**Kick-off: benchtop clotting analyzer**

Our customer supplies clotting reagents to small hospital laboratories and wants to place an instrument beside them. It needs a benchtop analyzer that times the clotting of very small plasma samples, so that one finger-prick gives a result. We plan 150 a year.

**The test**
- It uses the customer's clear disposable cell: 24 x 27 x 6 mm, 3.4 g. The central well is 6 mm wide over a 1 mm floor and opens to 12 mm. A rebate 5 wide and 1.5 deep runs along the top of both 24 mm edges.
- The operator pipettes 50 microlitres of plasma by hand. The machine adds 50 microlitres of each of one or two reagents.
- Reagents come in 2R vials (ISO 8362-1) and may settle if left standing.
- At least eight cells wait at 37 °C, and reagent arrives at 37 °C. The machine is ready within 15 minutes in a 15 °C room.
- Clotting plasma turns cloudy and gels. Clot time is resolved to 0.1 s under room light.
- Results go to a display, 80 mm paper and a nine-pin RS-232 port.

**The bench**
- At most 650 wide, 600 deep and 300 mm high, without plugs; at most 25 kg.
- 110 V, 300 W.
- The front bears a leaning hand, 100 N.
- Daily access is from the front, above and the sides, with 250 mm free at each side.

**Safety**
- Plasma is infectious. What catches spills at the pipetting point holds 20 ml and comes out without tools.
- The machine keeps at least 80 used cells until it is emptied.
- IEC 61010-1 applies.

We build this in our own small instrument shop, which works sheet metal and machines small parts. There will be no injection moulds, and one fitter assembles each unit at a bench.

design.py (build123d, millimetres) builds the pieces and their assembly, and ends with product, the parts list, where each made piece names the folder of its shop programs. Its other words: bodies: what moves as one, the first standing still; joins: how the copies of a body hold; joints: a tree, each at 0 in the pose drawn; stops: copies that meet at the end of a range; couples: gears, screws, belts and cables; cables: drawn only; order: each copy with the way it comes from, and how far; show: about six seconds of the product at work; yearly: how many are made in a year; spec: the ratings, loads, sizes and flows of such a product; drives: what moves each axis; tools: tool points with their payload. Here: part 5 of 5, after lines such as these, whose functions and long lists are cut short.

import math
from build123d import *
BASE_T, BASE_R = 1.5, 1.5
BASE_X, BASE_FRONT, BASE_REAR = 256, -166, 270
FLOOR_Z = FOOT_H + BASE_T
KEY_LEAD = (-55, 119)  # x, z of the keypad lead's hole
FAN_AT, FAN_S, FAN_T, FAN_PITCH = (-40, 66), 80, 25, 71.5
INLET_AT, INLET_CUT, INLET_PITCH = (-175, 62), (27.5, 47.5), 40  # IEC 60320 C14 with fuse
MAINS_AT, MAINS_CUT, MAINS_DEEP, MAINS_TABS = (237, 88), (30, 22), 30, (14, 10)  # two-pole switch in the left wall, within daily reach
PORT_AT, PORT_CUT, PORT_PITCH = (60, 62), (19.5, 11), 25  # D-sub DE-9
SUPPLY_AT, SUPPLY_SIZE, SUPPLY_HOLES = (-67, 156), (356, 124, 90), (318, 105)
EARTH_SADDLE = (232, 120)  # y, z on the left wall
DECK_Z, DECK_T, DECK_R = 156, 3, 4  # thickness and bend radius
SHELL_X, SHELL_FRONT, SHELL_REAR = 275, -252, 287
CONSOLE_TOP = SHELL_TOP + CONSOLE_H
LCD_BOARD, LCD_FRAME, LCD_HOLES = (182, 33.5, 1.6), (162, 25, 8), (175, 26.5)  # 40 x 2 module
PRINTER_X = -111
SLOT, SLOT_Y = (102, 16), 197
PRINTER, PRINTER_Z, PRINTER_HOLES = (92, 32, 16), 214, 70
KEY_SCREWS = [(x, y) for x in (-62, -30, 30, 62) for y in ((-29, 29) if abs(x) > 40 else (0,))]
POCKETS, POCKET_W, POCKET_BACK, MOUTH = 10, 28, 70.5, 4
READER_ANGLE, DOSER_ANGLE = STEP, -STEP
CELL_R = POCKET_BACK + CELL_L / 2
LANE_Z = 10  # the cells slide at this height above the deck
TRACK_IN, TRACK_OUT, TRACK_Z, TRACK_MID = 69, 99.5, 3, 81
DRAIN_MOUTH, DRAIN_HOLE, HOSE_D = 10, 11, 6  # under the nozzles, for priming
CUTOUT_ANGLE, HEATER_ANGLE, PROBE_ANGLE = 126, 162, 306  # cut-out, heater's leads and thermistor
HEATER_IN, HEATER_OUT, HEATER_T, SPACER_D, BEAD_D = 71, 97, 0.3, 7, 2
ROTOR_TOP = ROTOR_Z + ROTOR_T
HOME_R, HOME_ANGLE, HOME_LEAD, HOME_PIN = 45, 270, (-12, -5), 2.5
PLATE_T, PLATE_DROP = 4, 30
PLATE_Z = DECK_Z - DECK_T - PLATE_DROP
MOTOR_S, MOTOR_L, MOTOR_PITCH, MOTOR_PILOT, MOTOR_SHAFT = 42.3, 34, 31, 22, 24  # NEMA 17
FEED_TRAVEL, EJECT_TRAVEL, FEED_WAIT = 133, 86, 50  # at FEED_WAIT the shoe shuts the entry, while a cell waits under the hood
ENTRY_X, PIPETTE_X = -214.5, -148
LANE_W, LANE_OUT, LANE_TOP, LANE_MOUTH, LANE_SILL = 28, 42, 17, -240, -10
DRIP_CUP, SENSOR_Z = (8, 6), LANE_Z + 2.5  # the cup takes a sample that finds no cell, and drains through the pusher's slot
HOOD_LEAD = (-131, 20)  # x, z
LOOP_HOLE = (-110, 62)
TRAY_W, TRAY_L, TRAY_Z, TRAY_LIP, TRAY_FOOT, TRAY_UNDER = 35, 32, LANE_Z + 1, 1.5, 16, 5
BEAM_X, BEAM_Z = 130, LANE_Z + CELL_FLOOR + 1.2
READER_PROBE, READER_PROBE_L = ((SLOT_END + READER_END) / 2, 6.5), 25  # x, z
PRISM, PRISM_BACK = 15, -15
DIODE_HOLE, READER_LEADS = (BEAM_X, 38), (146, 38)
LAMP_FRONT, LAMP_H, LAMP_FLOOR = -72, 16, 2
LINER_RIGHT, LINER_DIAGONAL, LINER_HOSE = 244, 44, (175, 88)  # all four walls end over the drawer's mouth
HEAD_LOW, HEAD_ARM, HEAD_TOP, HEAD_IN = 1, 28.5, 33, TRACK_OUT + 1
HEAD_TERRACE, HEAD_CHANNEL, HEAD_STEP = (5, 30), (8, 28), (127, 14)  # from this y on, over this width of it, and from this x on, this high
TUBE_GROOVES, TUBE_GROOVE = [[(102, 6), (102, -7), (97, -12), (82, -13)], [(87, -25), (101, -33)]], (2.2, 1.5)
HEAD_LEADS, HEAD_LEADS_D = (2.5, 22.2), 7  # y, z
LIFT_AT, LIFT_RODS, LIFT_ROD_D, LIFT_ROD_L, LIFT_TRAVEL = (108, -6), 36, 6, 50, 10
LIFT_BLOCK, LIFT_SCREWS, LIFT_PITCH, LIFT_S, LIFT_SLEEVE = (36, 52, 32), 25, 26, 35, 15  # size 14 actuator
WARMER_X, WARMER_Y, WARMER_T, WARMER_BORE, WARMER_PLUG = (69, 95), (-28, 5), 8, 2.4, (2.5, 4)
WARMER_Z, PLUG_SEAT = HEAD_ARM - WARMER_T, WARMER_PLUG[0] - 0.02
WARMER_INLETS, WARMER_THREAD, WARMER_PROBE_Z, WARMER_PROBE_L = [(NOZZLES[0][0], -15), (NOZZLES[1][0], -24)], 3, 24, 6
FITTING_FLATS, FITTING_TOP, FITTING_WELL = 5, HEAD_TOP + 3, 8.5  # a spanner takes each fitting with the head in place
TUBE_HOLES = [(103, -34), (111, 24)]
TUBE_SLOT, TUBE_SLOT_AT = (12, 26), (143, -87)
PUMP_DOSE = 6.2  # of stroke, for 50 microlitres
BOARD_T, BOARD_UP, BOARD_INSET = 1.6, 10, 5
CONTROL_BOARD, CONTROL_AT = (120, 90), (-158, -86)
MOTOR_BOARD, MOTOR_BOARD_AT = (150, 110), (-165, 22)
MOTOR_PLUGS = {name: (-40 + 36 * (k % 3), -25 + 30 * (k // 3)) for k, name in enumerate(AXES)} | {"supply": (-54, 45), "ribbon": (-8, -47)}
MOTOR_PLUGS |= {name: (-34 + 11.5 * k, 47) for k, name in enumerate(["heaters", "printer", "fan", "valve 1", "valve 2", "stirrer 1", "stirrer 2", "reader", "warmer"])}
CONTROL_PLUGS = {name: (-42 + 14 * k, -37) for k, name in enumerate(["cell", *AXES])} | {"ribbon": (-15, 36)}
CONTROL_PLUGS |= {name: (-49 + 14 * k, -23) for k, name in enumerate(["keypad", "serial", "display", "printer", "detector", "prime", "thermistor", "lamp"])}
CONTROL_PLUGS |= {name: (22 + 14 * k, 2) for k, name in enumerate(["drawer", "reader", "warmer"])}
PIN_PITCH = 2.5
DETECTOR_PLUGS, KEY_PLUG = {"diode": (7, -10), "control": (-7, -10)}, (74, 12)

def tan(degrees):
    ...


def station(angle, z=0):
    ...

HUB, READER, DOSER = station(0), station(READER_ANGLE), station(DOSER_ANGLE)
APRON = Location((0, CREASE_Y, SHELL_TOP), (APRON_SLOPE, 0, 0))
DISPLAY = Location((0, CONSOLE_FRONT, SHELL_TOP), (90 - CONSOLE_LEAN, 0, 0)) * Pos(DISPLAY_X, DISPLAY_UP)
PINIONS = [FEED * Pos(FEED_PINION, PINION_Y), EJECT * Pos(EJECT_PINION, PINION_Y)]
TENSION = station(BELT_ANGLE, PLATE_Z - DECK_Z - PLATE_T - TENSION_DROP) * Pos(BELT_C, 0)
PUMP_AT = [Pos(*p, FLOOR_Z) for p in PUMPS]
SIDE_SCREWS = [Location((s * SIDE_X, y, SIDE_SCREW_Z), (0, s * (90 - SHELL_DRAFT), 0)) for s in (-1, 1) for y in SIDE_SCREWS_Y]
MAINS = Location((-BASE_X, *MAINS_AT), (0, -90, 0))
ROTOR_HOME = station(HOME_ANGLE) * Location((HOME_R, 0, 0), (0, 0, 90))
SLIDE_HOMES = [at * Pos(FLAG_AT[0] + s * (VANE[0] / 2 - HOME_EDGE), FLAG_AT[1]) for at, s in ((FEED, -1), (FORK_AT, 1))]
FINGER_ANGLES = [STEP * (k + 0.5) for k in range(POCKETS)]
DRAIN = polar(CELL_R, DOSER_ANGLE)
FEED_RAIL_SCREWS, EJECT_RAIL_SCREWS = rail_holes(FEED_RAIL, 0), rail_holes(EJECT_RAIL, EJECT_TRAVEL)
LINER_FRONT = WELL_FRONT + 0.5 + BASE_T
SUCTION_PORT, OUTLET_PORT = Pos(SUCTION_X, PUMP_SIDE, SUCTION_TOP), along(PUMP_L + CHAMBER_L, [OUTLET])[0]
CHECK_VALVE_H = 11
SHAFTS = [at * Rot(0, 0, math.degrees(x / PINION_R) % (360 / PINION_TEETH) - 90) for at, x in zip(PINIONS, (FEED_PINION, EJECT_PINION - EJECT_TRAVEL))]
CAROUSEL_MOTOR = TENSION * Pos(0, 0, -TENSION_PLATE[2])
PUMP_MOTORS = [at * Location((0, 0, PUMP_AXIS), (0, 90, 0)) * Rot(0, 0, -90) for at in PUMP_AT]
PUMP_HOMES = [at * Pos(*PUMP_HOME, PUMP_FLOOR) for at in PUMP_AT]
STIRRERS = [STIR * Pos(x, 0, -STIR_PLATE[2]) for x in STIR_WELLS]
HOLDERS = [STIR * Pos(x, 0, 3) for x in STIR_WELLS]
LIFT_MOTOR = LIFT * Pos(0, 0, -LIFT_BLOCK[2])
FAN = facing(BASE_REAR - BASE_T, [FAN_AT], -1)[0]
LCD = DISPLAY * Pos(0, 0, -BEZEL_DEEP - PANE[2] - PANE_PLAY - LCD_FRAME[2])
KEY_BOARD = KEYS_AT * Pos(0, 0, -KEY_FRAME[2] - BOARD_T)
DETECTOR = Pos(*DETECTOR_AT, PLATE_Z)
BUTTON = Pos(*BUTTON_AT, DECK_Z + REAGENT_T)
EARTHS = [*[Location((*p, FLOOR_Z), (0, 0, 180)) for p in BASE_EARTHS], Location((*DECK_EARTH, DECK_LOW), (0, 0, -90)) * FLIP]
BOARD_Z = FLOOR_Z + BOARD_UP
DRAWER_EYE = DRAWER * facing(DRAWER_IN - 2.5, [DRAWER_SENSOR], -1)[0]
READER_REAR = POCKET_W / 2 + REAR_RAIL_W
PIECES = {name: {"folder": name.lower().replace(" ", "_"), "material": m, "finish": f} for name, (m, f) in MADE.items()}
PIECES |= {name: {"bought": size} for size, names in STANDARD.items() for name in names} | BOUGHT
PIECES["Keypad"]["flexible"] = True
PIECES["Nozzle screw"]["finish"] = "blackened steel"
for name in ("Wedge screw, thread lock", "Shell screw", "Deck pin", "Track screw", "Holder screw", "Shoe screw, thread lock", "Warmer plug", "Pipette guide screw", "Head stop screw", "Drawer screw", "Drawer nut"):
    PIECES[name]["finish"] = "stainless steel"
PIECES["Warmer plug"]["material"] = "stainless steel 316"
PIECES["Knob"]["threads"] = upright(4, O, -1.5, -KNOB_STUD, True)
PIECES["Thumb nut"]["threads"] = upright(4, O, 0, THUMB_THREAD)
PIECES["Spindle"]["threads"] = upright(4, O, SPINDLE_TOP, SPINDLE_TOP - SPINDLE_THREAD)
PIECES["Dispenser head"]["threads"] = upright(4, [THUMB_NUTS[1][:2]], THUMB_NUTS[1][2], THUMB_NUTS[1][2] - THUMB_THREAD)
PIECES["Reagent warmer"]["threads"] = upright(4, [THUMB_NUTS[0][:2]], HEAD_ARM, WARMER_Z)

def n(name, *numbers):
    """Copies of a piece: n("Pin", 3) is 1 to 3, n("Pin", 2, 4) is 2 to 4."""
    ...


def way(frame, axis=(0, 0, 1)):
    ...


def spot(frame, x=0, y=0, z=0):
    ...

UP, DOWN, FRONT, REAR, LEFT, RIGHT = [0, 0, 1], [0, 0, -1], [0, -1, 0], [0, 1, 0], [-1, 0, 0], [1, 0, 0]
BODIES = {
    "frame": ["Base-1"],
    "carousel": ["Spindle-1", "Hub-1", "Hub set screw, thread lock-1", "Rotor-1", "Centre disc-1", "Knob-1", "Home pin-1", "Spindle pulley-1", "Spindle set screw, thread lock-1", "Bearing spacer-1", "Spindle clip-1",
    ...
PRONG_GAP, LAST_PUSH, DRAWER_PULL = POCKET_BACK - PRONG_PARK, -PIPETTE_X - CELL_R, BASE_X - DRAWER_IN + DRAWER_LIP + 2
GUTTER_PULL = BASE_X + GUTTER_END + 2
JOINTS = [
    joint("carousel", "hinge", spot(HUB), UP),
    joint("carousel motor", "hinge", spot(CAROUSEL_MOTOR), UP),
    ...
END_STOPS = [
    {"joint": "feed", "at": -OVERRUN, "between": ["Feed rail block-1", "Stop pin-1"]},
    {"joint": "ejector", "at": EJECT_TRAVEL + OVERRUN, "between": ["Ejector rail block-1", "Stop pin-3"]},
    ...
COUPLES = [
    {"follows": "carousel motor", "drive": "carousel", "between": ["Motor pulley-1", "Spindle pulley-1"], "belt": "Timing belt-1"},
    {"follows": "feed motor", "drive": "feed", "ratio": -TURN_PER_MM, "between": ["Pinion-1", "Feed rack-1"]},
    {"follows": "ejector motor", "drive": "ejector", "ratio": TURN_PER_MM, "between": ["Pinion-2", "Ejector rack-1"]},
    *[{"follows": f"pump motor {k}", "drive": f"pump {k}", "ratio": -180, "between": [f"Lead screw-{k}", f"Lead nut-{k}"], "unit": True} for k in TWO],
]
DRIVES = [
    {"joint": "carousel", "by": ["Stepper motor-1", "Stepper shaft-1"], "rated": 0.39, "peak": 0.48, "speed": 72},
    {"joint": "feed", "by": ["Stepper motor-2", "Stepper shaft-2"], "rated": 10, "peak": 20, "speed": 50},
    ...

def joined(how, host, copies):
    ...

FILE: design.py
JOINS = [
    *joined("press", "Base-1", n("Clinch nut", 13) + n("Hatch nut", 6) + n("Earth stud", 3)), *joined("press", "Deck-1", [*n("Shell nut", 4), "Liner nut-1", "Earth stud-4"]),
    *joined("press", "Drawer guide-1", n("Clinch nut", 14, 18)), *joined("glue", "Drawer guide-1", n("Drawer pad", 2)), ["Liner front-1", "Waste liner-1", "weld"],
    *joined("press", "Drawer housing-1", n("Drawer housing nut", 4)), ["Well seal-1", "Drawer housing-1", "glue"],
    *joined("glue", "Base-1", [*n("Drip tray pad", 2), "Wall saddle-1"]), ["Drip tray-1", "Base-1", "rests"], ["Gutter pad-1", "Gutter guide-1", "glue"],
    ["Keypad grommet-1", "Base-1", "snap"], ["Mains switch-1", "Base-1", "snap"], ["Hose grommet-1", "Liner front-1", "snap"], *joined("snap", "Deck-1", ["Console grommet-1", *n("Lead grommet", 5)]), *joined("press", "Deck-1", n("Deck pin", 5)),
    *joined("glue", "Deck-1", n("Tube bush", 2) + n("Tall saddle", 3) + n("Short saddle", 4)),
    ["Home pin-1", "Rotor-1", "press"], *joined("press", "Drive plate-1", n("Stop pin", 4)),
    *joined("press", "Spindle-1", n("Bearing inner ring", 2)), ["Spindle clip-1", "Spindle-1", "snap"], ["Housing circlip-1", "Bearing housing-1", "snap"],
    ["Insulation-1", "Deck-1", "glue"], ["Foil heater-1", "Heated track-1", "glue"], *joined("rests", "Deck-1", ["Carousel cover-1", "Hood-1"]),
    *joined("glue", "Reader track-1", ["Reader heater-1", "Reader thermistor-1", "Diode potting-1"]), *joined("glue", "Reagent warmer-1", ["Warmer heater-1", "Warmer thermistor-1"]),
    *joined("press", "Reagent warmer-1", n("Warmer plug", 2)), *joined("press", "Key frame-1", n("Key frame insert", len(KEY_SCREWS))),
    ["Pipette cushion-1", "Pipette guide-1", "press"], ["Prism-1", "Prism holder-1", "glue"], ["Prism-2", "Lamp block-1", "glue"], ["Photodiode-1", "Reader track-1", "glue"], ["Reader lamp-1", "Lamp block-1", "glue"],
    *joined("press", "Lift block-1", n("Lift bush", 2)), *joined("press", "Dispenser head-1", n("Lift rod", 2)),
    ["Reagent plate-1", "Deck-1", "glue"], ["Edge strip-1", "Reagent plate-1", "glue"], ["Prime switch-1", "Reagent plate-1", "snap"],
    *[[f"Magnet-{k}", f"Magnet holder-{(k + 1) // 2}", "glue"] for k in range(1, 5)],
    ["Roll spindle-1", "Printer bracket-1", "rests"], ["Key frame-1", "Shell-1", "glue"], ["Keypad-1", "Key frame-1", "glue"], ["Console-1", "Shell-1", "glue"],
    ["Display bezel-1", "Console-1", "glue"], ["Printer ledge-1", "Console-1", "glue"], ["Printer lid-1", "Printer ledge-1", "rests"],
    ["Tear bar-1", "Printer ledge-1", "glue"], *joined("glue", "Shell-1", n("Apron block", 4)),
]


def put(copies, side=None, travel=30):
    step = {"put": [copies] if isinstance(copies, str) else copies}
    return step | ({"from": side, "travel": travel} if side else {})


def group(name, steps, side, travel):
    """What is built aside, and then put in."""
    return [{"group": name, "steps": steps}, put("@" + name, side, travel)]


def back(direction):
    return [-v for v in direction]


def home_switch(k):
    return [put(f"Home switch-{k}", UP), put(n("Home switch screw", 2 * k - 1, 2 * k), UP)]


def pump_steps(k):
    piston = [put(f"Piston guide-{k}"), put(f"Piston-{k}", LEFT, 60)]
    chamber = [put(f"Pump chamber-{k}"), put(f"Piston seal-{k}", LEFT), put(f"Valve seal-{2 * k}", UP), put(f"Check valve-{k}", UP)]
    drive = [put(f"Pump carriage-{k}"), put(f"Lead nut-{k}", LEFT), put(n("Lead nut screw, thread lock", 2 * k - 1, 2 * k), LEFT), put([f"Pump motor-{k}", f"Lead screw-{k}"], LEFT, 80)]
    return group(f"pump {k}", [
        put(f"Pump frame-{k}"), *home_switch(k + 3), *group(f"piston {k}", piston, RIGHT, 70),
        *group(f"pump drive {k}", drive, UP, 60), put(n("Pump motor screw", 4 * k - 3, 4 * k), RIGHT, 15), put(f"Pump rod-{k}", RIGHT, 90), put(f"Rod set screw, thread lock-{k}", UP),
        *group(f"pump chamber {k}", chamber, RIGHT, 30), put(n("Chamber screw", 2 * k - 1, 2 * k), RIGHT, 25),
        put(f"Valve seal-{2 * k - 1}", RIGHT), put(f"Reagent valve-{k}", RIGHT)], UP, 160) + [put(n("Pump screw, thread lock", 2 * k - 1, 2 * k), DOWN, 8)]


def slide_steps(k, rail_name, block_name, rack_name, blade_name, rail_screws):
    slider = [put(f"Carriage-{k}"), put(rack_name, DOWN), put(n("Rack screw, thread lock", 2 * k - 1, 2 * k), UP), put(blade_name, UP), put(n("Blade screw, thread lock", 2 * k - 1, 2 * k), UP)]
    return [put([f"Stepper motor-{k + 1}", f"Stepper shaft-{k + 1}"], DOWN), put(n("Slide motor screw", 4 * k - 3, 4 * k), UP), put(f"Pinion-{k}", UP), put(f"Pinion set screw, thread lock-{k}", way(SHAFTS[k - 1], RIGHT), 8),
            put([rail_name, block_name], UP), put(rail_screws, UP), *home_switch(k + 1), *group(f"slider {k}", slider, UP, 40), put(n("Carriage screw, thread lock", 4 * k - 3, 4 * k), UP)]


def stirrer_steps(k):
    return [put([f"Stirrer motor-{k}", f"Stirrer shaft-{k}"], DOWN), put(n("Stirrer motor screw", 2 * k - 1, 2 * k), UP),
            *group(f"magnets {k}", [put(f"Magnet holder-{k}"), put(n("Magnet", 2 * k - 1, 2 * k), UP)], UP, 20), put(f"Holder set screw, thread lock-{k}", way(HOLDERS[k - 1], RIGHT), 9)]


RAILS = len(FEED_RAIL_SCREWS), len(FEED_RAIL_SCREWS) + len(EJECT_RAIL_SCREWS)
DRIVE_STEPS = [
    put("Drive plate-1"), put(n("Stop pin", 4), UP), put("Gutter guide-1", DOWN), put(n("Gutter screw", 2), DOWN), put("Gutter pad-1", LEFT, 40),
    put(n("Motor standoff", 4), DOWN), put(n("Tension screw", 4), UP),
    *slide_steps(1, "Feed rail-1", "Feed rail block-1", "Feed rack-1", "Pusher-1", n("Rail screw", RAILS[0])),
    *slide_steps(2, "Ejector rail-1", "Ejector rail block-1", "Ejector rack-1", "Ejector fork-1", n("Rail screw", RAILS[0] + 1, RAILS[1])),
    *group("lamp", [put("Lamp block-1"), put("Prism-2", UP), put("Reader lamp-1", way(READER, FRONT))], UP, 40), put(n("Lamp block screw", 2), UP),
    put(n("Board standoff", 9, 10), UP), put(n("Detector screw", 2), DOWN), put("Detector board-1", UP), put(n("Board screw", 9, 10), UP),
]
SPINDLE_STEPS = [
    put("Bearing housing-1"),
    *group("spindle", [put("Spindle-1"), put(["Bearing inner ring-1", "Bearing outer ring-1"], DOWN, 70), put("Bearing spacer-1", DOWN, 70), put("Outer spacer-1", DOWN, 70), put(["Bearing inner ring-2", "Bearing outer ring-2"], DOWN, 40),
                       put("Spindle clip-1", LEFT, 15)], DOWN, 70),
    put("Wave washer-1", DOWN, 40), put("Housing circlip-1", DOWN, 40), put("Hub-1", UP), put("Hub set screw, thread lock-1", RIGHT, 20),
]
WARMER_STEPS = [
    put("Reagent warmer-1"), put(n("Warmer plug", 2), way(DOSER, REAR)), put(n("Nozzle", 2), DOWN), put("Warmer heater-1", DOWN), put("Warmer thermistor-1", way(DOSER, RIGHT)),
]
DECK_STEPS = [
    put("Deck-1"), put(n("Shell nut", 2), way(SIDE_SCREWS[0], DOWN), 10), put(n("Shell nut", 3, 4), way(SIDE_SCREWS[2], DOWN), 10), put("Liner nut-1", REAR, 10),
    put(n("Deck pin", 5), UP), put(["Console grommet-1", *n("Lead grommet", 5), *n("Tube bush", 2)], UP),
    put("Earth stud-4", UP), put("Earth terminal-4", DOWN), put("Earth nut-4", DOWN), put(n("Tall saddle", 3) + n("Short saddle", 4), DOWN),
    put(n("Plate standoff", 7), DOWN, 40), put(n("Sunk screw", 7), UP),
    *group("lift", [put("Lift block-1"), put(n("Lift bush", 2), UP), put(["Lift actuator-1", "Lift actuator rod-1"], DOWN, 50), put(n("Actuator screw", 4), UP, 40)], DOWN, 50), put(n("Sunk screw", 8, 9), UP),
    *group("wells", [put("Reagent block-1"), put(n("Stirrer standoff", 2), DOWN),
                     *group("stirrers", [put("Stirrer plate-1"), *stirrer_steps(1), *stirrer_steps(2)], DOWN, 30), put(n("Stirrer plate screw", 2), DOWN, 10)], DOWN, 50), put(n("Sunk screw", 10, 11), UP),
    put("Reagent plate-1", UP), put("Edge strip-1", UP), put(["Prime switch-1", "Prime switch cap-1"], UP),
    put(n("Locator", 4), UP), put(n("Locator screw", 4), DOWN),
    *group("bearings", SPINDLE_STEPS[:-2], UP, 70), put(n("Housing screw", 4), UP), *SPINDLE_STEPS[-2:], *home_switch(1),
    put("Insulation-1", UP), put(n("Track spacer", 7), UP),
    *group("heater", [put("Heated track-1"), put("Foil heater-1", DOWN), put("Drain barb-1", DOWN), put("Thermal cut-out-1", DOWN), put("Thermistor-1", DOWN)], UP, 40), put(n("Track screw", 4), DOWN),
    *group("lane", [put("Feed track-1"), put("Cell sensor-1", REAR), put("Sensor nut-1", REAR), put("Pipette guide-1", UP), put(n("Pipette guide screw", 2), UP), put("Pipette cushion-1", UP)], UP, 40),
    put("Tray-1", UP), put(n("Station screw", 3) + n("Tray screw", 2), DOWN),
    *group("reader", [put("Reader track-1"), put("Reader heater-1", DOWN), put(["Photodiode-1", "Reader thermistor-1"], way(READER, REAR)), {"put": ["Diode potting-1"], "in_place": "poured"},
                      put("Post sleeve-1", UP), put("Reader post-2", UP, 40)], UP, 30),
    put(n("Track screw", 5, 7), DOWN),
    *group("prism", [put("Prism holder-1"), put("Prism-1", UP), put("Reader post-1", UP)], UP, 30), put(n("Holder screw", 2), UP),
    *group("liner", [put("Waste liner-1"), put("Liner front-1", REAR, 10)], UP, 100), put("Liner screw-1", FRONT, 10), put("Hose grommet-1", FRONT, 10), put("Chute-1", UP), put(n("Cover screw", 3, 4), DOWN),
    *group("drives", DRIVE_STEPS, DOWN, 70), put(n("Plate screw", 7), DOWN),
    put("Pusher shoe-1", UP), put("Shoe screw, thread lock-1", FRONT), put("Feed guide-1", UP), put(n("Cover screw", 2), DOWN, 50),
    put("Spindle pulley-1", DOWN), put("Spindle set screw, thread lock-1", RIGHT, 10),
    *group("carousel drive", [put("Tension plate-1"), put(["Stepper motor-1", "Stepper shaft-1"], DOWN), put(n("Carousel motor screw", 4), UP), put("Motor pulley-1", UP),
                              put("Pulley set screw, thread lock-1", way(TENSION, RIGHT), 8)], DOWN, 40),
    {"put": ["Timing belt-1"], "in_place": "wound"},  # endless: it is slipped over both pulleys with the motor slid inward
    put(n("Tension screw", 5, 8), DOWN, 10),
    *group("rotor", [put("Rotor-1"), put("Home pin-1", UP), put(n("Pocket wedge", POCKETS), DOWN), put(n("Wedge screw, thread lock", POCKETS), UP)], UP, 30), put(n("Rotor screw, thread lock", 4), UP), put("Centre disc-1", UP), put("Knob-1", UP),
    put("Test cell-2", UP), *group("head", [put("Dispenser head-1"), put(n("Lift rod", 2), DOWN), *group("warmer", WARMER_STEPS, DOWN, 50), put("Nozzle plate-1", UP), put(n("Nozzle screw", 2), UP),
                                           put(n("Thumb stud, thread lock", 2), UP), put(n("Thumb nut", 2), UP), put("Head stop screw-1", UP, 40)], UP, 60),
    put("Head screw, thread lock-1", UP, 50), put(n("Tube fitting", 2), UP),
    *group("printer", [put("Printer bracket-1"), put(["Printer-1", "Platen-1"], UP), put(n("Printer screw", 2), DOWN, 10)], UP, 30), put(n("Bracket screw", 2), UP),
]
SHELL_STEPS = [
    put("Shell-1"), put(n("Apron block", 4), DOWN),
    *group("keys", [put("Key frame-1"), put(n("Key frame insert", len(KEY_SCREWS)), way(APRON, DOWN)), put("Key board-1", way(APRON, DOWN)), put(n("Key board washer", len(KEY_SCREWS)), way(APRON, DOWN)),
                    put(n("Key board screw", len(KEY_SCREWS)), way(APRON, DOWN)), put("Keypad-1", way(APRON))], way(APRON, DOWN), 40),
    *group("console", [put("Console-1"), put("Printer ledge-1", DOWN, 90), put("Tear bar-1", UP), put("Display bezel-1", REAR, 20), put("Display window-1", way(DISPLAY, DOWN), 20), put("Display-1", way(DISPLAY, DOWN), 20),
                       put(n("Display screw", 4), way(DISPLAY, DOWN), 12)], UP, 30),
]

ORDER = [
    put("Base-1"), put(n("Clinch nut", 4), UP), put(n("Clinch nut", 5, 10), REAR), put(n("Clinch nut", 11, 13), FRONT), put(n("Hatch nut", 4), RIGHT), put(n("Hatch nut", 5, 6), LEFT),
    put(n("Foot", 4), DOWN, 10), put(n("Foot screw", 4), DOWN, 12),
    put("Keypad grommet-1", FRONT), put(n("Earth stud", 3), DOWN, 15), put(n("Earth terminal", 3), UP), put(n("Earth nut", 3), UP),
    put("Mains inlet-1", REAR), put(n("Inlet screw", 2), REAR), put(n("Inlet nut", 2), FRONT), put("Mains switch-1", LEFT, 40), put("Serial port-1", FRONT), put(n("Port screw", 2), REAR),
    put(["Fan frame-1", "Fan rotor-1"], FRONT), put(n("Fan screw", 4), REAR), put("Fan guard-1", FRONT), put(n("Guard screw", 4), FRONT),
    *group("drawer guide", [put("Drawer guide-1"), put(n("Clinch nut", 14, 17), UP), put("Clinch nut-18", LEFT), put("Drawer pad-1", FRONT), put("Drawer pad-2", REAR),
                            put("Drawer sensor-1", LEFT), put("Sensor nut-2", LEFT)], UP, 160), put(n("Drawer guide screw", 4), DOWN, 10),
    {"group": "drawer housing", "steps": [put("Drawer housing-1"), put(n("Drawer housing nut", 4), UP), put("Well seal-1", UP)]},
    {"put": ["@drawer housing"], "path": [[-10, 0, 0], [0, 0, 160]]}, put(n("Drawer housing screw", 4), DOWN, 10),
    put("Power supply-1", UP, 160), put(n("Supply screw", 4), DOWN, 10), put("Wall saddle-1", RIGHT),
    put(n("Board standoff", 8), UP), put(n("Standoff screw", 8), DOWN, 8), put(["Control board-1", "Motor board-1"], UP, 150), put(n("Board screw", 8), UP),
    put(n("Drip tray pad", 2), UP), *pump_steps(1), *pump_steps(2), {"put": ["Drip tray-1"], "path": [[0, 0, 6], [130, 0, 0]]},
    *group("deck", DECK_STEPS, UP, 160), put(n("Deck screw", 3), FRONT), put(n("Deck screw", 4, 6), REAR),
    put("Apron pan-1", FRONT), put(n("Pan screw", 3), FRONT), put("Key rest-1", UP), put(n("Apron screw", 5, 6), DOWN), put("Service cover-1", LEFT), put(n("Hatch screw", 4), LEFT), put("Pump door-1", RIGHT), put(n("Hatch screw", 5, 6), RIGHT),
    *group("shell", SHELL_STEPS, UP, 140), put(n("Shell screw", 2), way(SIDE_SCREWS[0])), put(n("Shell screw", 3, 4), way(SIDE_SCREWS[2])), put(n("Apron screw", 4), DOWN),
    *group("paper", [put("Roll spindle-1"), put("Paper roll-1", RIGHT, 100)], UP, 70), put("Printer lid-1", UP),
    *group("drawer", [put("Waste drawer-1"), put("Drawer front-1", UP, 70), put(n("Drawer screw", 2), UP), put(n("Drawer nut", 2), DOWN, 10)], RIGHT, DRAWER_PULL + 10),
    {"put": ["Test cell-1"], "path": [[ENTRY_X - PIPETTE_X, 0, 0], [0, 0, TRAY_Z + 0.2 - LANE_Z], [0, -60, 0]]}, put("Feed gutter-1", LEFT, GUTTER_PULL + 10), put("Hood-1", UP, 50), put("Carousel cover-1", UP, 70),
]


def lead(d, finish, start, runs, end, rides=None):
    """A cable through the points of start, along straight runs and through the points of end, bent to 3.3 diameters.
    A run is an axis and where it goes to; without a number, level with the end. Above the deck it rides on the body named."""
    corners = [Vector(*p) for p in start]
    for word in runs.split():
        k, point = "XYZ".index(word[0]), list(corners[-1])
        point[k] = float(word[1:]) if word[1:] else end[0][k]
        corners.append(Vector(*point))
    corners += [Vector(*p) for p in end[1 if runs else 0:]]
    ways = [(b - a).normalized() for a, b in zip(corners, corners[1:])]
    through = [(corners[0], ways[0])]
    for corner, before, after in zip(corners[1:], ways, ways[1:]):
        back_off = 3.3 * d * tan(before.get_angle(after) / 2)
        through += [(corner - before * back_off, before), (corner + after * back_off, after)] if back_off > 0.1 else []
    through.append((corners[-1], ways[-1]))
    through = [p for p, q in zip(through, through[1:]) if (p[0] - q[0]).length > 0.5] + through[-1:]
    return {"d": d, "finish": finish, "through": [[rides if rides and p.Z > DECK_Z else "frame", [round(v, 2) for v in p], [round(v, 4) for v in w]] for p, w in through]}


def pair(d, finish, start, runs, end, rides=None):
    """Two wires side by side, in the room of one cable; each starts on its own pin of the plug."""
    first, *rest = lead(d, finish, start, runs, end, rides)["through"]
    pin = lambda s: [first[0], [first[1][0] + s * PIN_PITCH / 2, *first[1][1:]], first[2]]
    return [{"d": d / 2, "finish": colour, "through": [pin(s), *[[body, [round(v + s * d / 5, 2) for v in point], heading] for body, point, heading in rest]]} for s, colour in ((-1, finish), (1, BLACK))]


def motor_plug(name, x=0):
    return [spot(Pos(*MOTOR_BOARD_AT, BOARD_Z) * Pos(x, 0), *MOTOR_PLUGS[name], BOARD_T)]


def control_plug(name, x=0):
    return [spot(Pos(*CONTROL_AT, BOARD_Z) * Pos(x, 0), *CONTROL_PLUGS[name], BOARD_T)]


def into(frame, point, side, length=14):
    """The last stretch to a terminal, which faces the given side of its frame."""
    return [spot(frame, *(Vector(point) + Vector(side) * length)), spot(frame, *point)]


def motor_socket(frame, side=MOTOR_S, x=0):
    return into(frame, (x, -side / 2 - 5, 5 - MOTOR_L), FRONT)


def home_lead(frame, y=5):
    return into(frame, (3.1, y, 6), RIGHT, 9)


def inlet_tab(x, z):
    return [[INLET_AT[0] + x, BASE_REAR - 24, INLET_AT[1] + z]]


def switch_tab(row, pole):
    """The mains switch's terminals: the lower row (-1) comes from the inlet, the upper one (+1) goes to the supply."""
    return [spot(MAINS, row * MAINS_TABS[0] / 2, pole * MAINS_TABS[1] / 2, -MAINS_DEEP)]


def supply_terminal(x, y, z):
    return [spot(Pos(*SUPPLY_AT, FLOOR_Z), x, y, z)]


def earth_lug(k):
    return [spot(EARTHS[k], 17, 0, 2)]


def cutout_tab(side):
    return [spot(station(CUTOUT_ANGLE), TRACK_MID + 4.5 * side, 0, TRACK_Z - 17)]


def heater_pad(x):
    return [spot(station(HEATER_ANGLE), TRACK_MID + x, 0, TRACK_Z - HEATER_T)]


def valve(k, x, y, z):
    return [spot(PUMP_AT[k] * OUTLET_PORT, x, y, z)]


def on(frame, *points):
    return [spot(frame, *p) for p in points]


def suction(k, rise):
    return on(PUMP_AT[k] * SUCTION_PORT, (0, 0, CHECK_VALVE_H), (0, 0, CHECK_VALVE_H + rise))


def to_warmer(k, hole, *over):
    """A reagent tube's way up through deck and head, and over to its fitting."""
    return on(DOSER, (*hole, -24), *over, (*WARMER_INLETS[k], TUBE_LOOP), (*WARMER_INLETS[k], FITTING_TOP))


def head_lead(x, z):
    """A lead's way up through the tube slot, and in a loop into the head."""
    y = TUBE_SLOT_AT[1] - 9
    return [(x, y, DECK_Z - 16), (x, y, DECK_Z + z), *on(DOSER, (HEAD_STEP[0] + 14, HEAD_LEADS[0], z), (WARMER_X[1], HEAD_LEADS[0], z))]


def reader_lead(x, z):
    return on(READER, (x, READER_LEADS[1] + 1, -3), (x, READER_LEADS[1] + 1, z + 4), (READER_PROBE[0], READER_REAR, z))


BLACK, GREY, RED, EARTH, CLEAR_TUBE = "black rubber", "#8c8c8c rubber", "#b02a20 rubber", "#7fb030 rubber", "#e4e4d4 plastic"
DETECTOR_TOP, PRINTER_END = DETECTOR * Pos(0, 0, BOARD_UP + BOARD_T), Pos(PRINTER_X + PRINTER[0] / 2, SLOT_Y, PRINTER_Z + 5)
TUBE_LOOP, TUBE_LAID = FITTING_TOP + 6, HEAD_TOP - TUBE_GROOVE[1] + 0.9
IN_GROOVE = [(*TUBE_HOLES[1], HEAD_TERRACE[1] + 6), (102, 9, TUBE_LAID), (102, -9, TUBE_LAID), (88, -14.5, TUBE_LOOP)]
HOOD_LOOP = on(HUB, (*LOOP_HOLE, -12), (*LOOP_HOLE, 45), (LOOP_HOLE[0] - 10, LOOP_HOLE[1], 45), (LOOP_HOLE[0] - 10, LOOP_HOLE[1], HOOD_LEAD[1]), (HOOD_LEAD[0], LOOP_HOLE[1], HOOD_LEAD[1]),
               (HOOD_LEAD[0], 42, HOOD_LEAD[1]), (PIPETTE_X, 42, SENSOR_Z), (PIPETTE_X, LANE_W / 2 + 15.5, SENSOR_Z))
KEY_END = spot(KEY_BOARD, *KEY_PLUG)
KEY_LOOP = [(x, y, KEY_LEAD[1]) for x, y in ((KEY_LEAD[0], BASE_FRONT + 14), (KEY_LEAD[0], KEY_END[1] + 20), (60, KEY_END[1] + 20), (60, KEY_END[1]), KEY_END[:2])] + [KEY_END]
# Rails. 110 V, 2.7 A: fused inlet, by the two-pole switch in the left wall, which also stops every drive, to the supply; earth to its own stud on the base, and from two more studs to supply and deck.
#   24 V, 7.2 A: supply to the motor board, fused 6.3 A. 5 V, 1 A: converter on the motor board, by the ribbon to the control board.
# Motor board, each load on its own plug and lead: six A4988 drivers, 1 A a phase (carousel, feed, ejector, pumps 1 and 2; dispenser 0.6 A);
#   one switch each for the track's heater behind its cut-out (1.7 A), the reader's heater (0.25 A), the warmer's heater (0.13 A), valve 1, valve 2 (0.1 A each)
#   and both stirrers (0.2 A); fan (0.1 A) and printer (0.9 A) stay on. Each of these plugs has a fuse of its own.
# Control board, each on its own plug and lead: six home switches, cell sensor, drawer sensor, three thermistors, reader lamp, prime switch, printer data, RS-232 port,
#   display and key board (I2C), and the detector board. The lamp is chopped at 480 Hz, and the dark reading is taken off.
#   Each driver has its own STEP and DIR lines in the ribbon: the processor gives all steps and pump 1's direction, the port expander the other five directions.
#   The steppers have no brakes or encoders. After each dose a pump takes up its play and draws back 0.2 more with its valve still open, so that no drop hangs.
CABLES = [
    lead(1.5, CLEAR_TUBE, control_plug("cell"), "Z44 Y Z136 X Z", HOOD_LOOP),  # cell sensor, in a clear sleeve
    lead(1.6, CLEAR_TUBE, valve(0, -13, 0, 8), "Z72 Y X Z", to_warmer(1, TUBE_HOLES[0], (*TUBE_HOLES[0], TUBE_LOOP)), "dispenser"),  # pump 1 to the warmer
    lead(1.6, CLEAR_TUBE, valve(1, -13, 0, 8), "Z78 Y-54 X Y Z", to_warmer(0, TUBE_HOLES[1], *IN_GROOVE), "dispenser"),  # pump 2 to the warmer
    lead(2.2, CLEAR_TUBE, suction(0, 10), "", [(146, -92, 104), (146, -92, 180), (149, -124, 189), (148, -168, 168), (147, -189, 154)]),  # pick-up tube 1
    lead(2.2, CLEAR_TUBE, suction(1, 16), "", [(146, -86, 90), (146, -86, 140), (148, -86, 179), (145, -117, 193), (146, -146, 183), (127, -174, 161.2)]),  # pick-up tube 2
    lead(HOSE_D, CLEAR_TUBE, on(HUB, (*DRAIN, TRACK_Z - 15), (*DRAIN, -46)), "", [(LINER_HOSE[0], y, LINER_HOSE[1]) for y in (-10, LINER_FRONT + 9)]),  # priming drain to the waste well
    lead(2.6, BLACK, inlet_tab(-7, -14), "Y224 X-206 Y Z X", switch_tab(-1, 1)),  # live to the switch
    lead(2.6, BLACK, switch_tab(1, 1), "X-214 Z121 Y X Z", supply_terminal(-165, 20, 24)),  # live to the supply
    lead(2.6, "#f0f0f0 rubber", inlet_tab(7, -14), "Y Z X", switch_tab(-1, -1)),  # neutral to the switch
    lead(2.6, "#f0f0f0 rubber", switch_tab(1, -1), "X-214 Z113 Y X Z", supply_terminal(-165, 0, 24)),  # neutral to the supply
    lead(2.6, EARTH, inlet_tab(0, 16), "Y Z X", earth_lug(0)),  # earth from the inlet to the base
    lead(2.6, EARTH, earth_lug(1), "X-249 Z66 Y X Z", supply_terminal(-165, -20, 24)),  # earth to the supply
    lead(2.6, EARTH, earth_lug(2), f"X-247 Z{EARTH_SADDLE[1]} Y124 X Z Y", on(EARTHS[3], (34, 0, 7), (25, 0, 2)) + earth_lug(3)),  # earth to the deck; the loop to lift it hangs between two saddles, far from the fan
    lead(4.5, RED, motor_plug("supply"), "Z48 Y X Z", supply_terminal(70, -51, 20)),  # 24 V
    lead(1, GREY, motor_plug("ribbon"), "Z44 Y Z", control_plug("ribbon")),  # 26-way ribbon between the boards
    lead(3.2, BLACK, motor_plug("carousel"), "Z Y60 X Y", motor_socket(CAROUSEL_MOTOR)),  # carousel motor
    lead(3.2, BLACK, motor_plug("feed"), "Z Y X", motor_socket(PINIONS[0] * Pos(0, 0, -PLATE_T))),  # feed motor
    lead(3.2, BLACK, motor_plug("ejector"), "Z Y68 X Y", motor_socket(PINIONS[1] * Pos(0, 0, -PLATE_T))),  # ejector motor
    lead(3.2, BLACK, motor_plug("dispenser"), "Z44 Y Z X", motor_socket(LIFT_MOTOR, LIFT_S, -3)),  # dispenser motor
    lead(3.2, BLACK, motor_plug("pump 1"), "Z48 Y Z X", motor_socket(PUMP_MOTORS[0])),  # pump 1 motor
    lead(3.2, BLACK, motor_plug("pump 2"), "Z Y X", motor_socket(PUMP_MOTORS[1])),  # pump 2 motor
    lead(1.5, RED, motor_plug("heaters", -1.25), "Z136 X Y Z", cutout_tab(-1)),  # to the cut-out
    lead(1.5, RED, cutout_tab(1), "Z136 Y X Z", heater_pad(1)),  # cut-out to the track's heater
    lead(1.5, BLACK, motor_plug("heaters", 1.25), "Z132 X Y-16 Z144 Y Z", heater_pad(-1)),  # back from the track's heater
    *pair(1.6, RED, motor_plug("reader"), "Z48 Y92 Z146 X Y Z", reader_lead(READER_LEADS[0] + 1, TRACK_Z - HEATER_T / 2)),  # reader's heater
    *pair(1.6, GREY, motor_plug("warmer"), "Z78 X62 Y X Z", head_lead(TUBE_SLOT_AT[0] - 4, WARMER_Z - HEATER_T / 2), "dispenser"),  # warmer's heater
    *pair(2.5, RED, motor_plug("valve 1"), "Z60 X100 Y4 X Y Z", valve(0, -8, 0, 33)),  # valve 1
    *pair(2.5, RED, motor_plug("stirrer 1"), "Z84 X104 Y-82 X194 Z52 Y X Z", on(STIRRERS[0], (0, 0, -48))),  # stirrer 1
    *pair(2.5, RED, motor_plug("valve 2"), "Z64 X96 Y0 X Y Z", valve(1, -8, 0, 28)),  # valve 2
    *pair(2.5, RED, motor_plug("stirrer 2"), "Z81 X108 Y-80 X Z52 Y Z", on(STIRRERS[1], (0, 0, -48))),  # stirrer 2
    *pair(2.5, RED, motor_plug("fan"), "Z44 Y100 X-90 Z108 Y Z X", on(FAN, (-FAN_S / 2, -25, 12))),  # fan
    lead(3, RED, motor_plug("printer"), "Z52 Y104 X-94 Z112 Y X-10 Z X", on(PRINTER_END, (0, -8, 0))),  # printer supply
    lead(2.5, GREY, control_plug("printer"), "Z48 X-138 Y96 X-86 Z112 Y184 X-10 Z Y X", on(PRINTER_END, (0, 8, 0))),  # printer data
    lead(3, GREY, control_plug("display"), "Z88 Y72 X-6 Y184 Z X100 Y204 X Y", into(LCD, (60, 0, -LCD_BOARD[2] - 6), DOWN)),  # display, with a loop to lift the shell
    lead(3, GREY, control_plug("keypad"), "Z44 Y-132 Z80 X Z Y", KEY_LOOP),  # key board, with a loop to lift the shell
    lead(3, GREY, control_plug("serial"), "Z48 Y68 Z68 X Z108 Y236 Z Y", [(PORT_AT[0], BASE_REAR - BASE_T - 12, PORT_AT[1])]),  # serial port
    lead(2.5, GREY, control_plug("detector"), "Z44 Y12 Z144 Y X Z", on(DETECTOR_TOP, DETECTOR_PLUGS["control"])),  # detector board
    lead(1.8, GREY, on(DETECTOR_TOP, DETECTOR_PLUGS["diode"]), "Z144 Y X Z", on(READER, (*DIODE_HOLE, -6), (*DIODE_HOLE, BEAM_Z), (BEAM_X, READER_REAR + 2, BEAM_Z))),
    *pair(2, GREY, control_plug("lamp"), "Z72 Y-92 X142 Z Y-64 X Y", into(READER, (BEAM_X, LAMP_FRONT - 5, PLATE_Z - DECK_Z + LAMP_FLOOR + PRISM / 2), FRONT, 9)),  # reader lamp
    *pair(2, GREY, control_plug("thermistor"), "Z76 Y-136 X Z140 Y Z", on(station(PROBE_ANGLE), (TRACK_MID, 0, TRACK_Z - 8))),  # track's thermistor
    *pair(1.6, GREY, control_plug("reader"), "Z50 X-134 Y89 Z144 X Y Z", reader_lead(READER_LEADS[0] - 1, READER_PROBE[1])),  # reader's thermistor
    *pair(1.6, GREY, control_plug("warmer"), "Z70 Y X Z", head_lead(TUBE_SLOT_AT[0] - 2, WARMER_PROBE_Z), "dispenser"),  # warmer's thermistor
    lead(1.5, GREY, control_plug("drawer"), "Z Y X", on(DRAWER_EYE, (0, 0, 13))),  # drawer sensor
    lead(1.2, RED, control_plug("prime", -PIN_PITCH), "Z78 Y-88 X142 Z130 Y X Z", on(BUTTON, (-3, 0, -20))),  # prime switch, its lamp
    lead(1.2, GREY, control_plug("prime"), "Z76 Y-89.5 X143.5 Z128 Y X Z", on(BUTTON, (3, -5, -20))),  # prime switch, its contact
    lead(1.2, BLACK, control_plug("prime", PIN_PITCH), "Z74 Y-86.5 X140.5 Z126 Y X Z", on(BUTTON, (3, 5, -20))),  # prime switch, ground
    lead(1.8, GREY, control_plug("carousel"), "Z112 X Y-136 Z140 Y Z", on(ROTOR_HOME, (*HOME_LEAD, -6), (*HOME_LEAD, 6), (-3.1, HOME_LEAD[1], 6))),  # carousel home
    lead(1.8, GREY, control_plug("feed"), "Z48 X-210 Y4 Z X Y", home_lead(SLIDE_HOMES[0])),  # feed home
    lead(1.8, GREY, control_plug("ejector"), "Z96 Y-148 X Z Y", home_lead(SLIDE_HOMES[1])),  # ejector home
    lead(1.8, GREY, control_plug("pump 1"), "Z44 Y-160 Z X Y", home_lead(PUMP_HOMES[0], -5)),  # pump 1 home
    lead(1.8, GREY, control_plug("pump 2"), "Z44 Y-88 Z68 X Z Y", home_lead(PUMP_HOMES[1], -5)),  # pump 2 home
    lead(1.8, GREY, control_plug("dispenser"), "Z44 Y Z X", motor_socket(LIFT_MOTOR, LIFT_S, 4)),  # dispenser home
]
product = {
    "name": "Microsample coagulation analyzer",
    "yearly": 150,
    "pieces": PIECES,
    "bodies": BODIES,
    "joins": JOINS,
    "joints": JOINTS,
    "stops": END_STOPS,
    "couples": COUPLES,
    "drives": DRIVES,
    "tools": [{"on": "Rotor-1", "at": spot(station(FINGER_ANGLES[0]), CELL_R, 0, ROTOR_TOP), "payload_kg": 0.05}],
    "cables": CABLES,
    "order": ORDER,
    "show": [
        {"move": {"feed": FEED_WAIT, "stirrer 1": 360, "stirrer 2": 360}, "seconds": 0.5},
        {"move": {"pump 1": PUMP_DOSE, "pump 2": PUMP_DOSE, "stirrer 1": 1080, "stirrer 2": 1080}, "seconds": 0.8},
        {"move": {"dispenser": LIFT_TRAVEL}, "seconds": 0.4},
        {"move": {"carousel": READER_ANGLE - DOSER_ANGLE, "pump 1": 0, "pump 2": 0}, "seconds": 1},
        {"move": {"ejector": PRONG_GAP}, "seconds": 0.2},
        {"move": {"ejector": PRONG_GAP + BEAM_X - CELL_R, "dosed cell": BEAM_X - CELL_R, "feed": FEED_TRAVEL - LAST_PUSH}, "seconds": 0.9},
        {"move": {"feed": FEED_TRAVEL, "fresh cell": LAST_PUSH, "platen": 720}, "seconds": 1},
        {"move": {"ejector": EJECT_TRAVEL, "dosed cell": EJECT_TRAVEL - PRONG_GAP}, "seconds": 0.6},
        {"move": {"ejector": 0, "feed": 0, "dispenser": 0}, "seconds": 1.2},
    ],
    "spec": {"size": [2 * SHELL_X, SHELL_REAR - SHELL_FRONT, CONSOLE_TOP], "grams": 21000,
             "volts": 110, "watts": 300, "hot": {"Foil heater-1": 45, "Reader heater-1": 45, "Warmer heater-1": 45},
             "loads": [{"on": "Shell-1", "newtons": 100, "way": DOWN, "at": spot(APRON, 50, -70)}]},  # a hand leaning on the apron
}
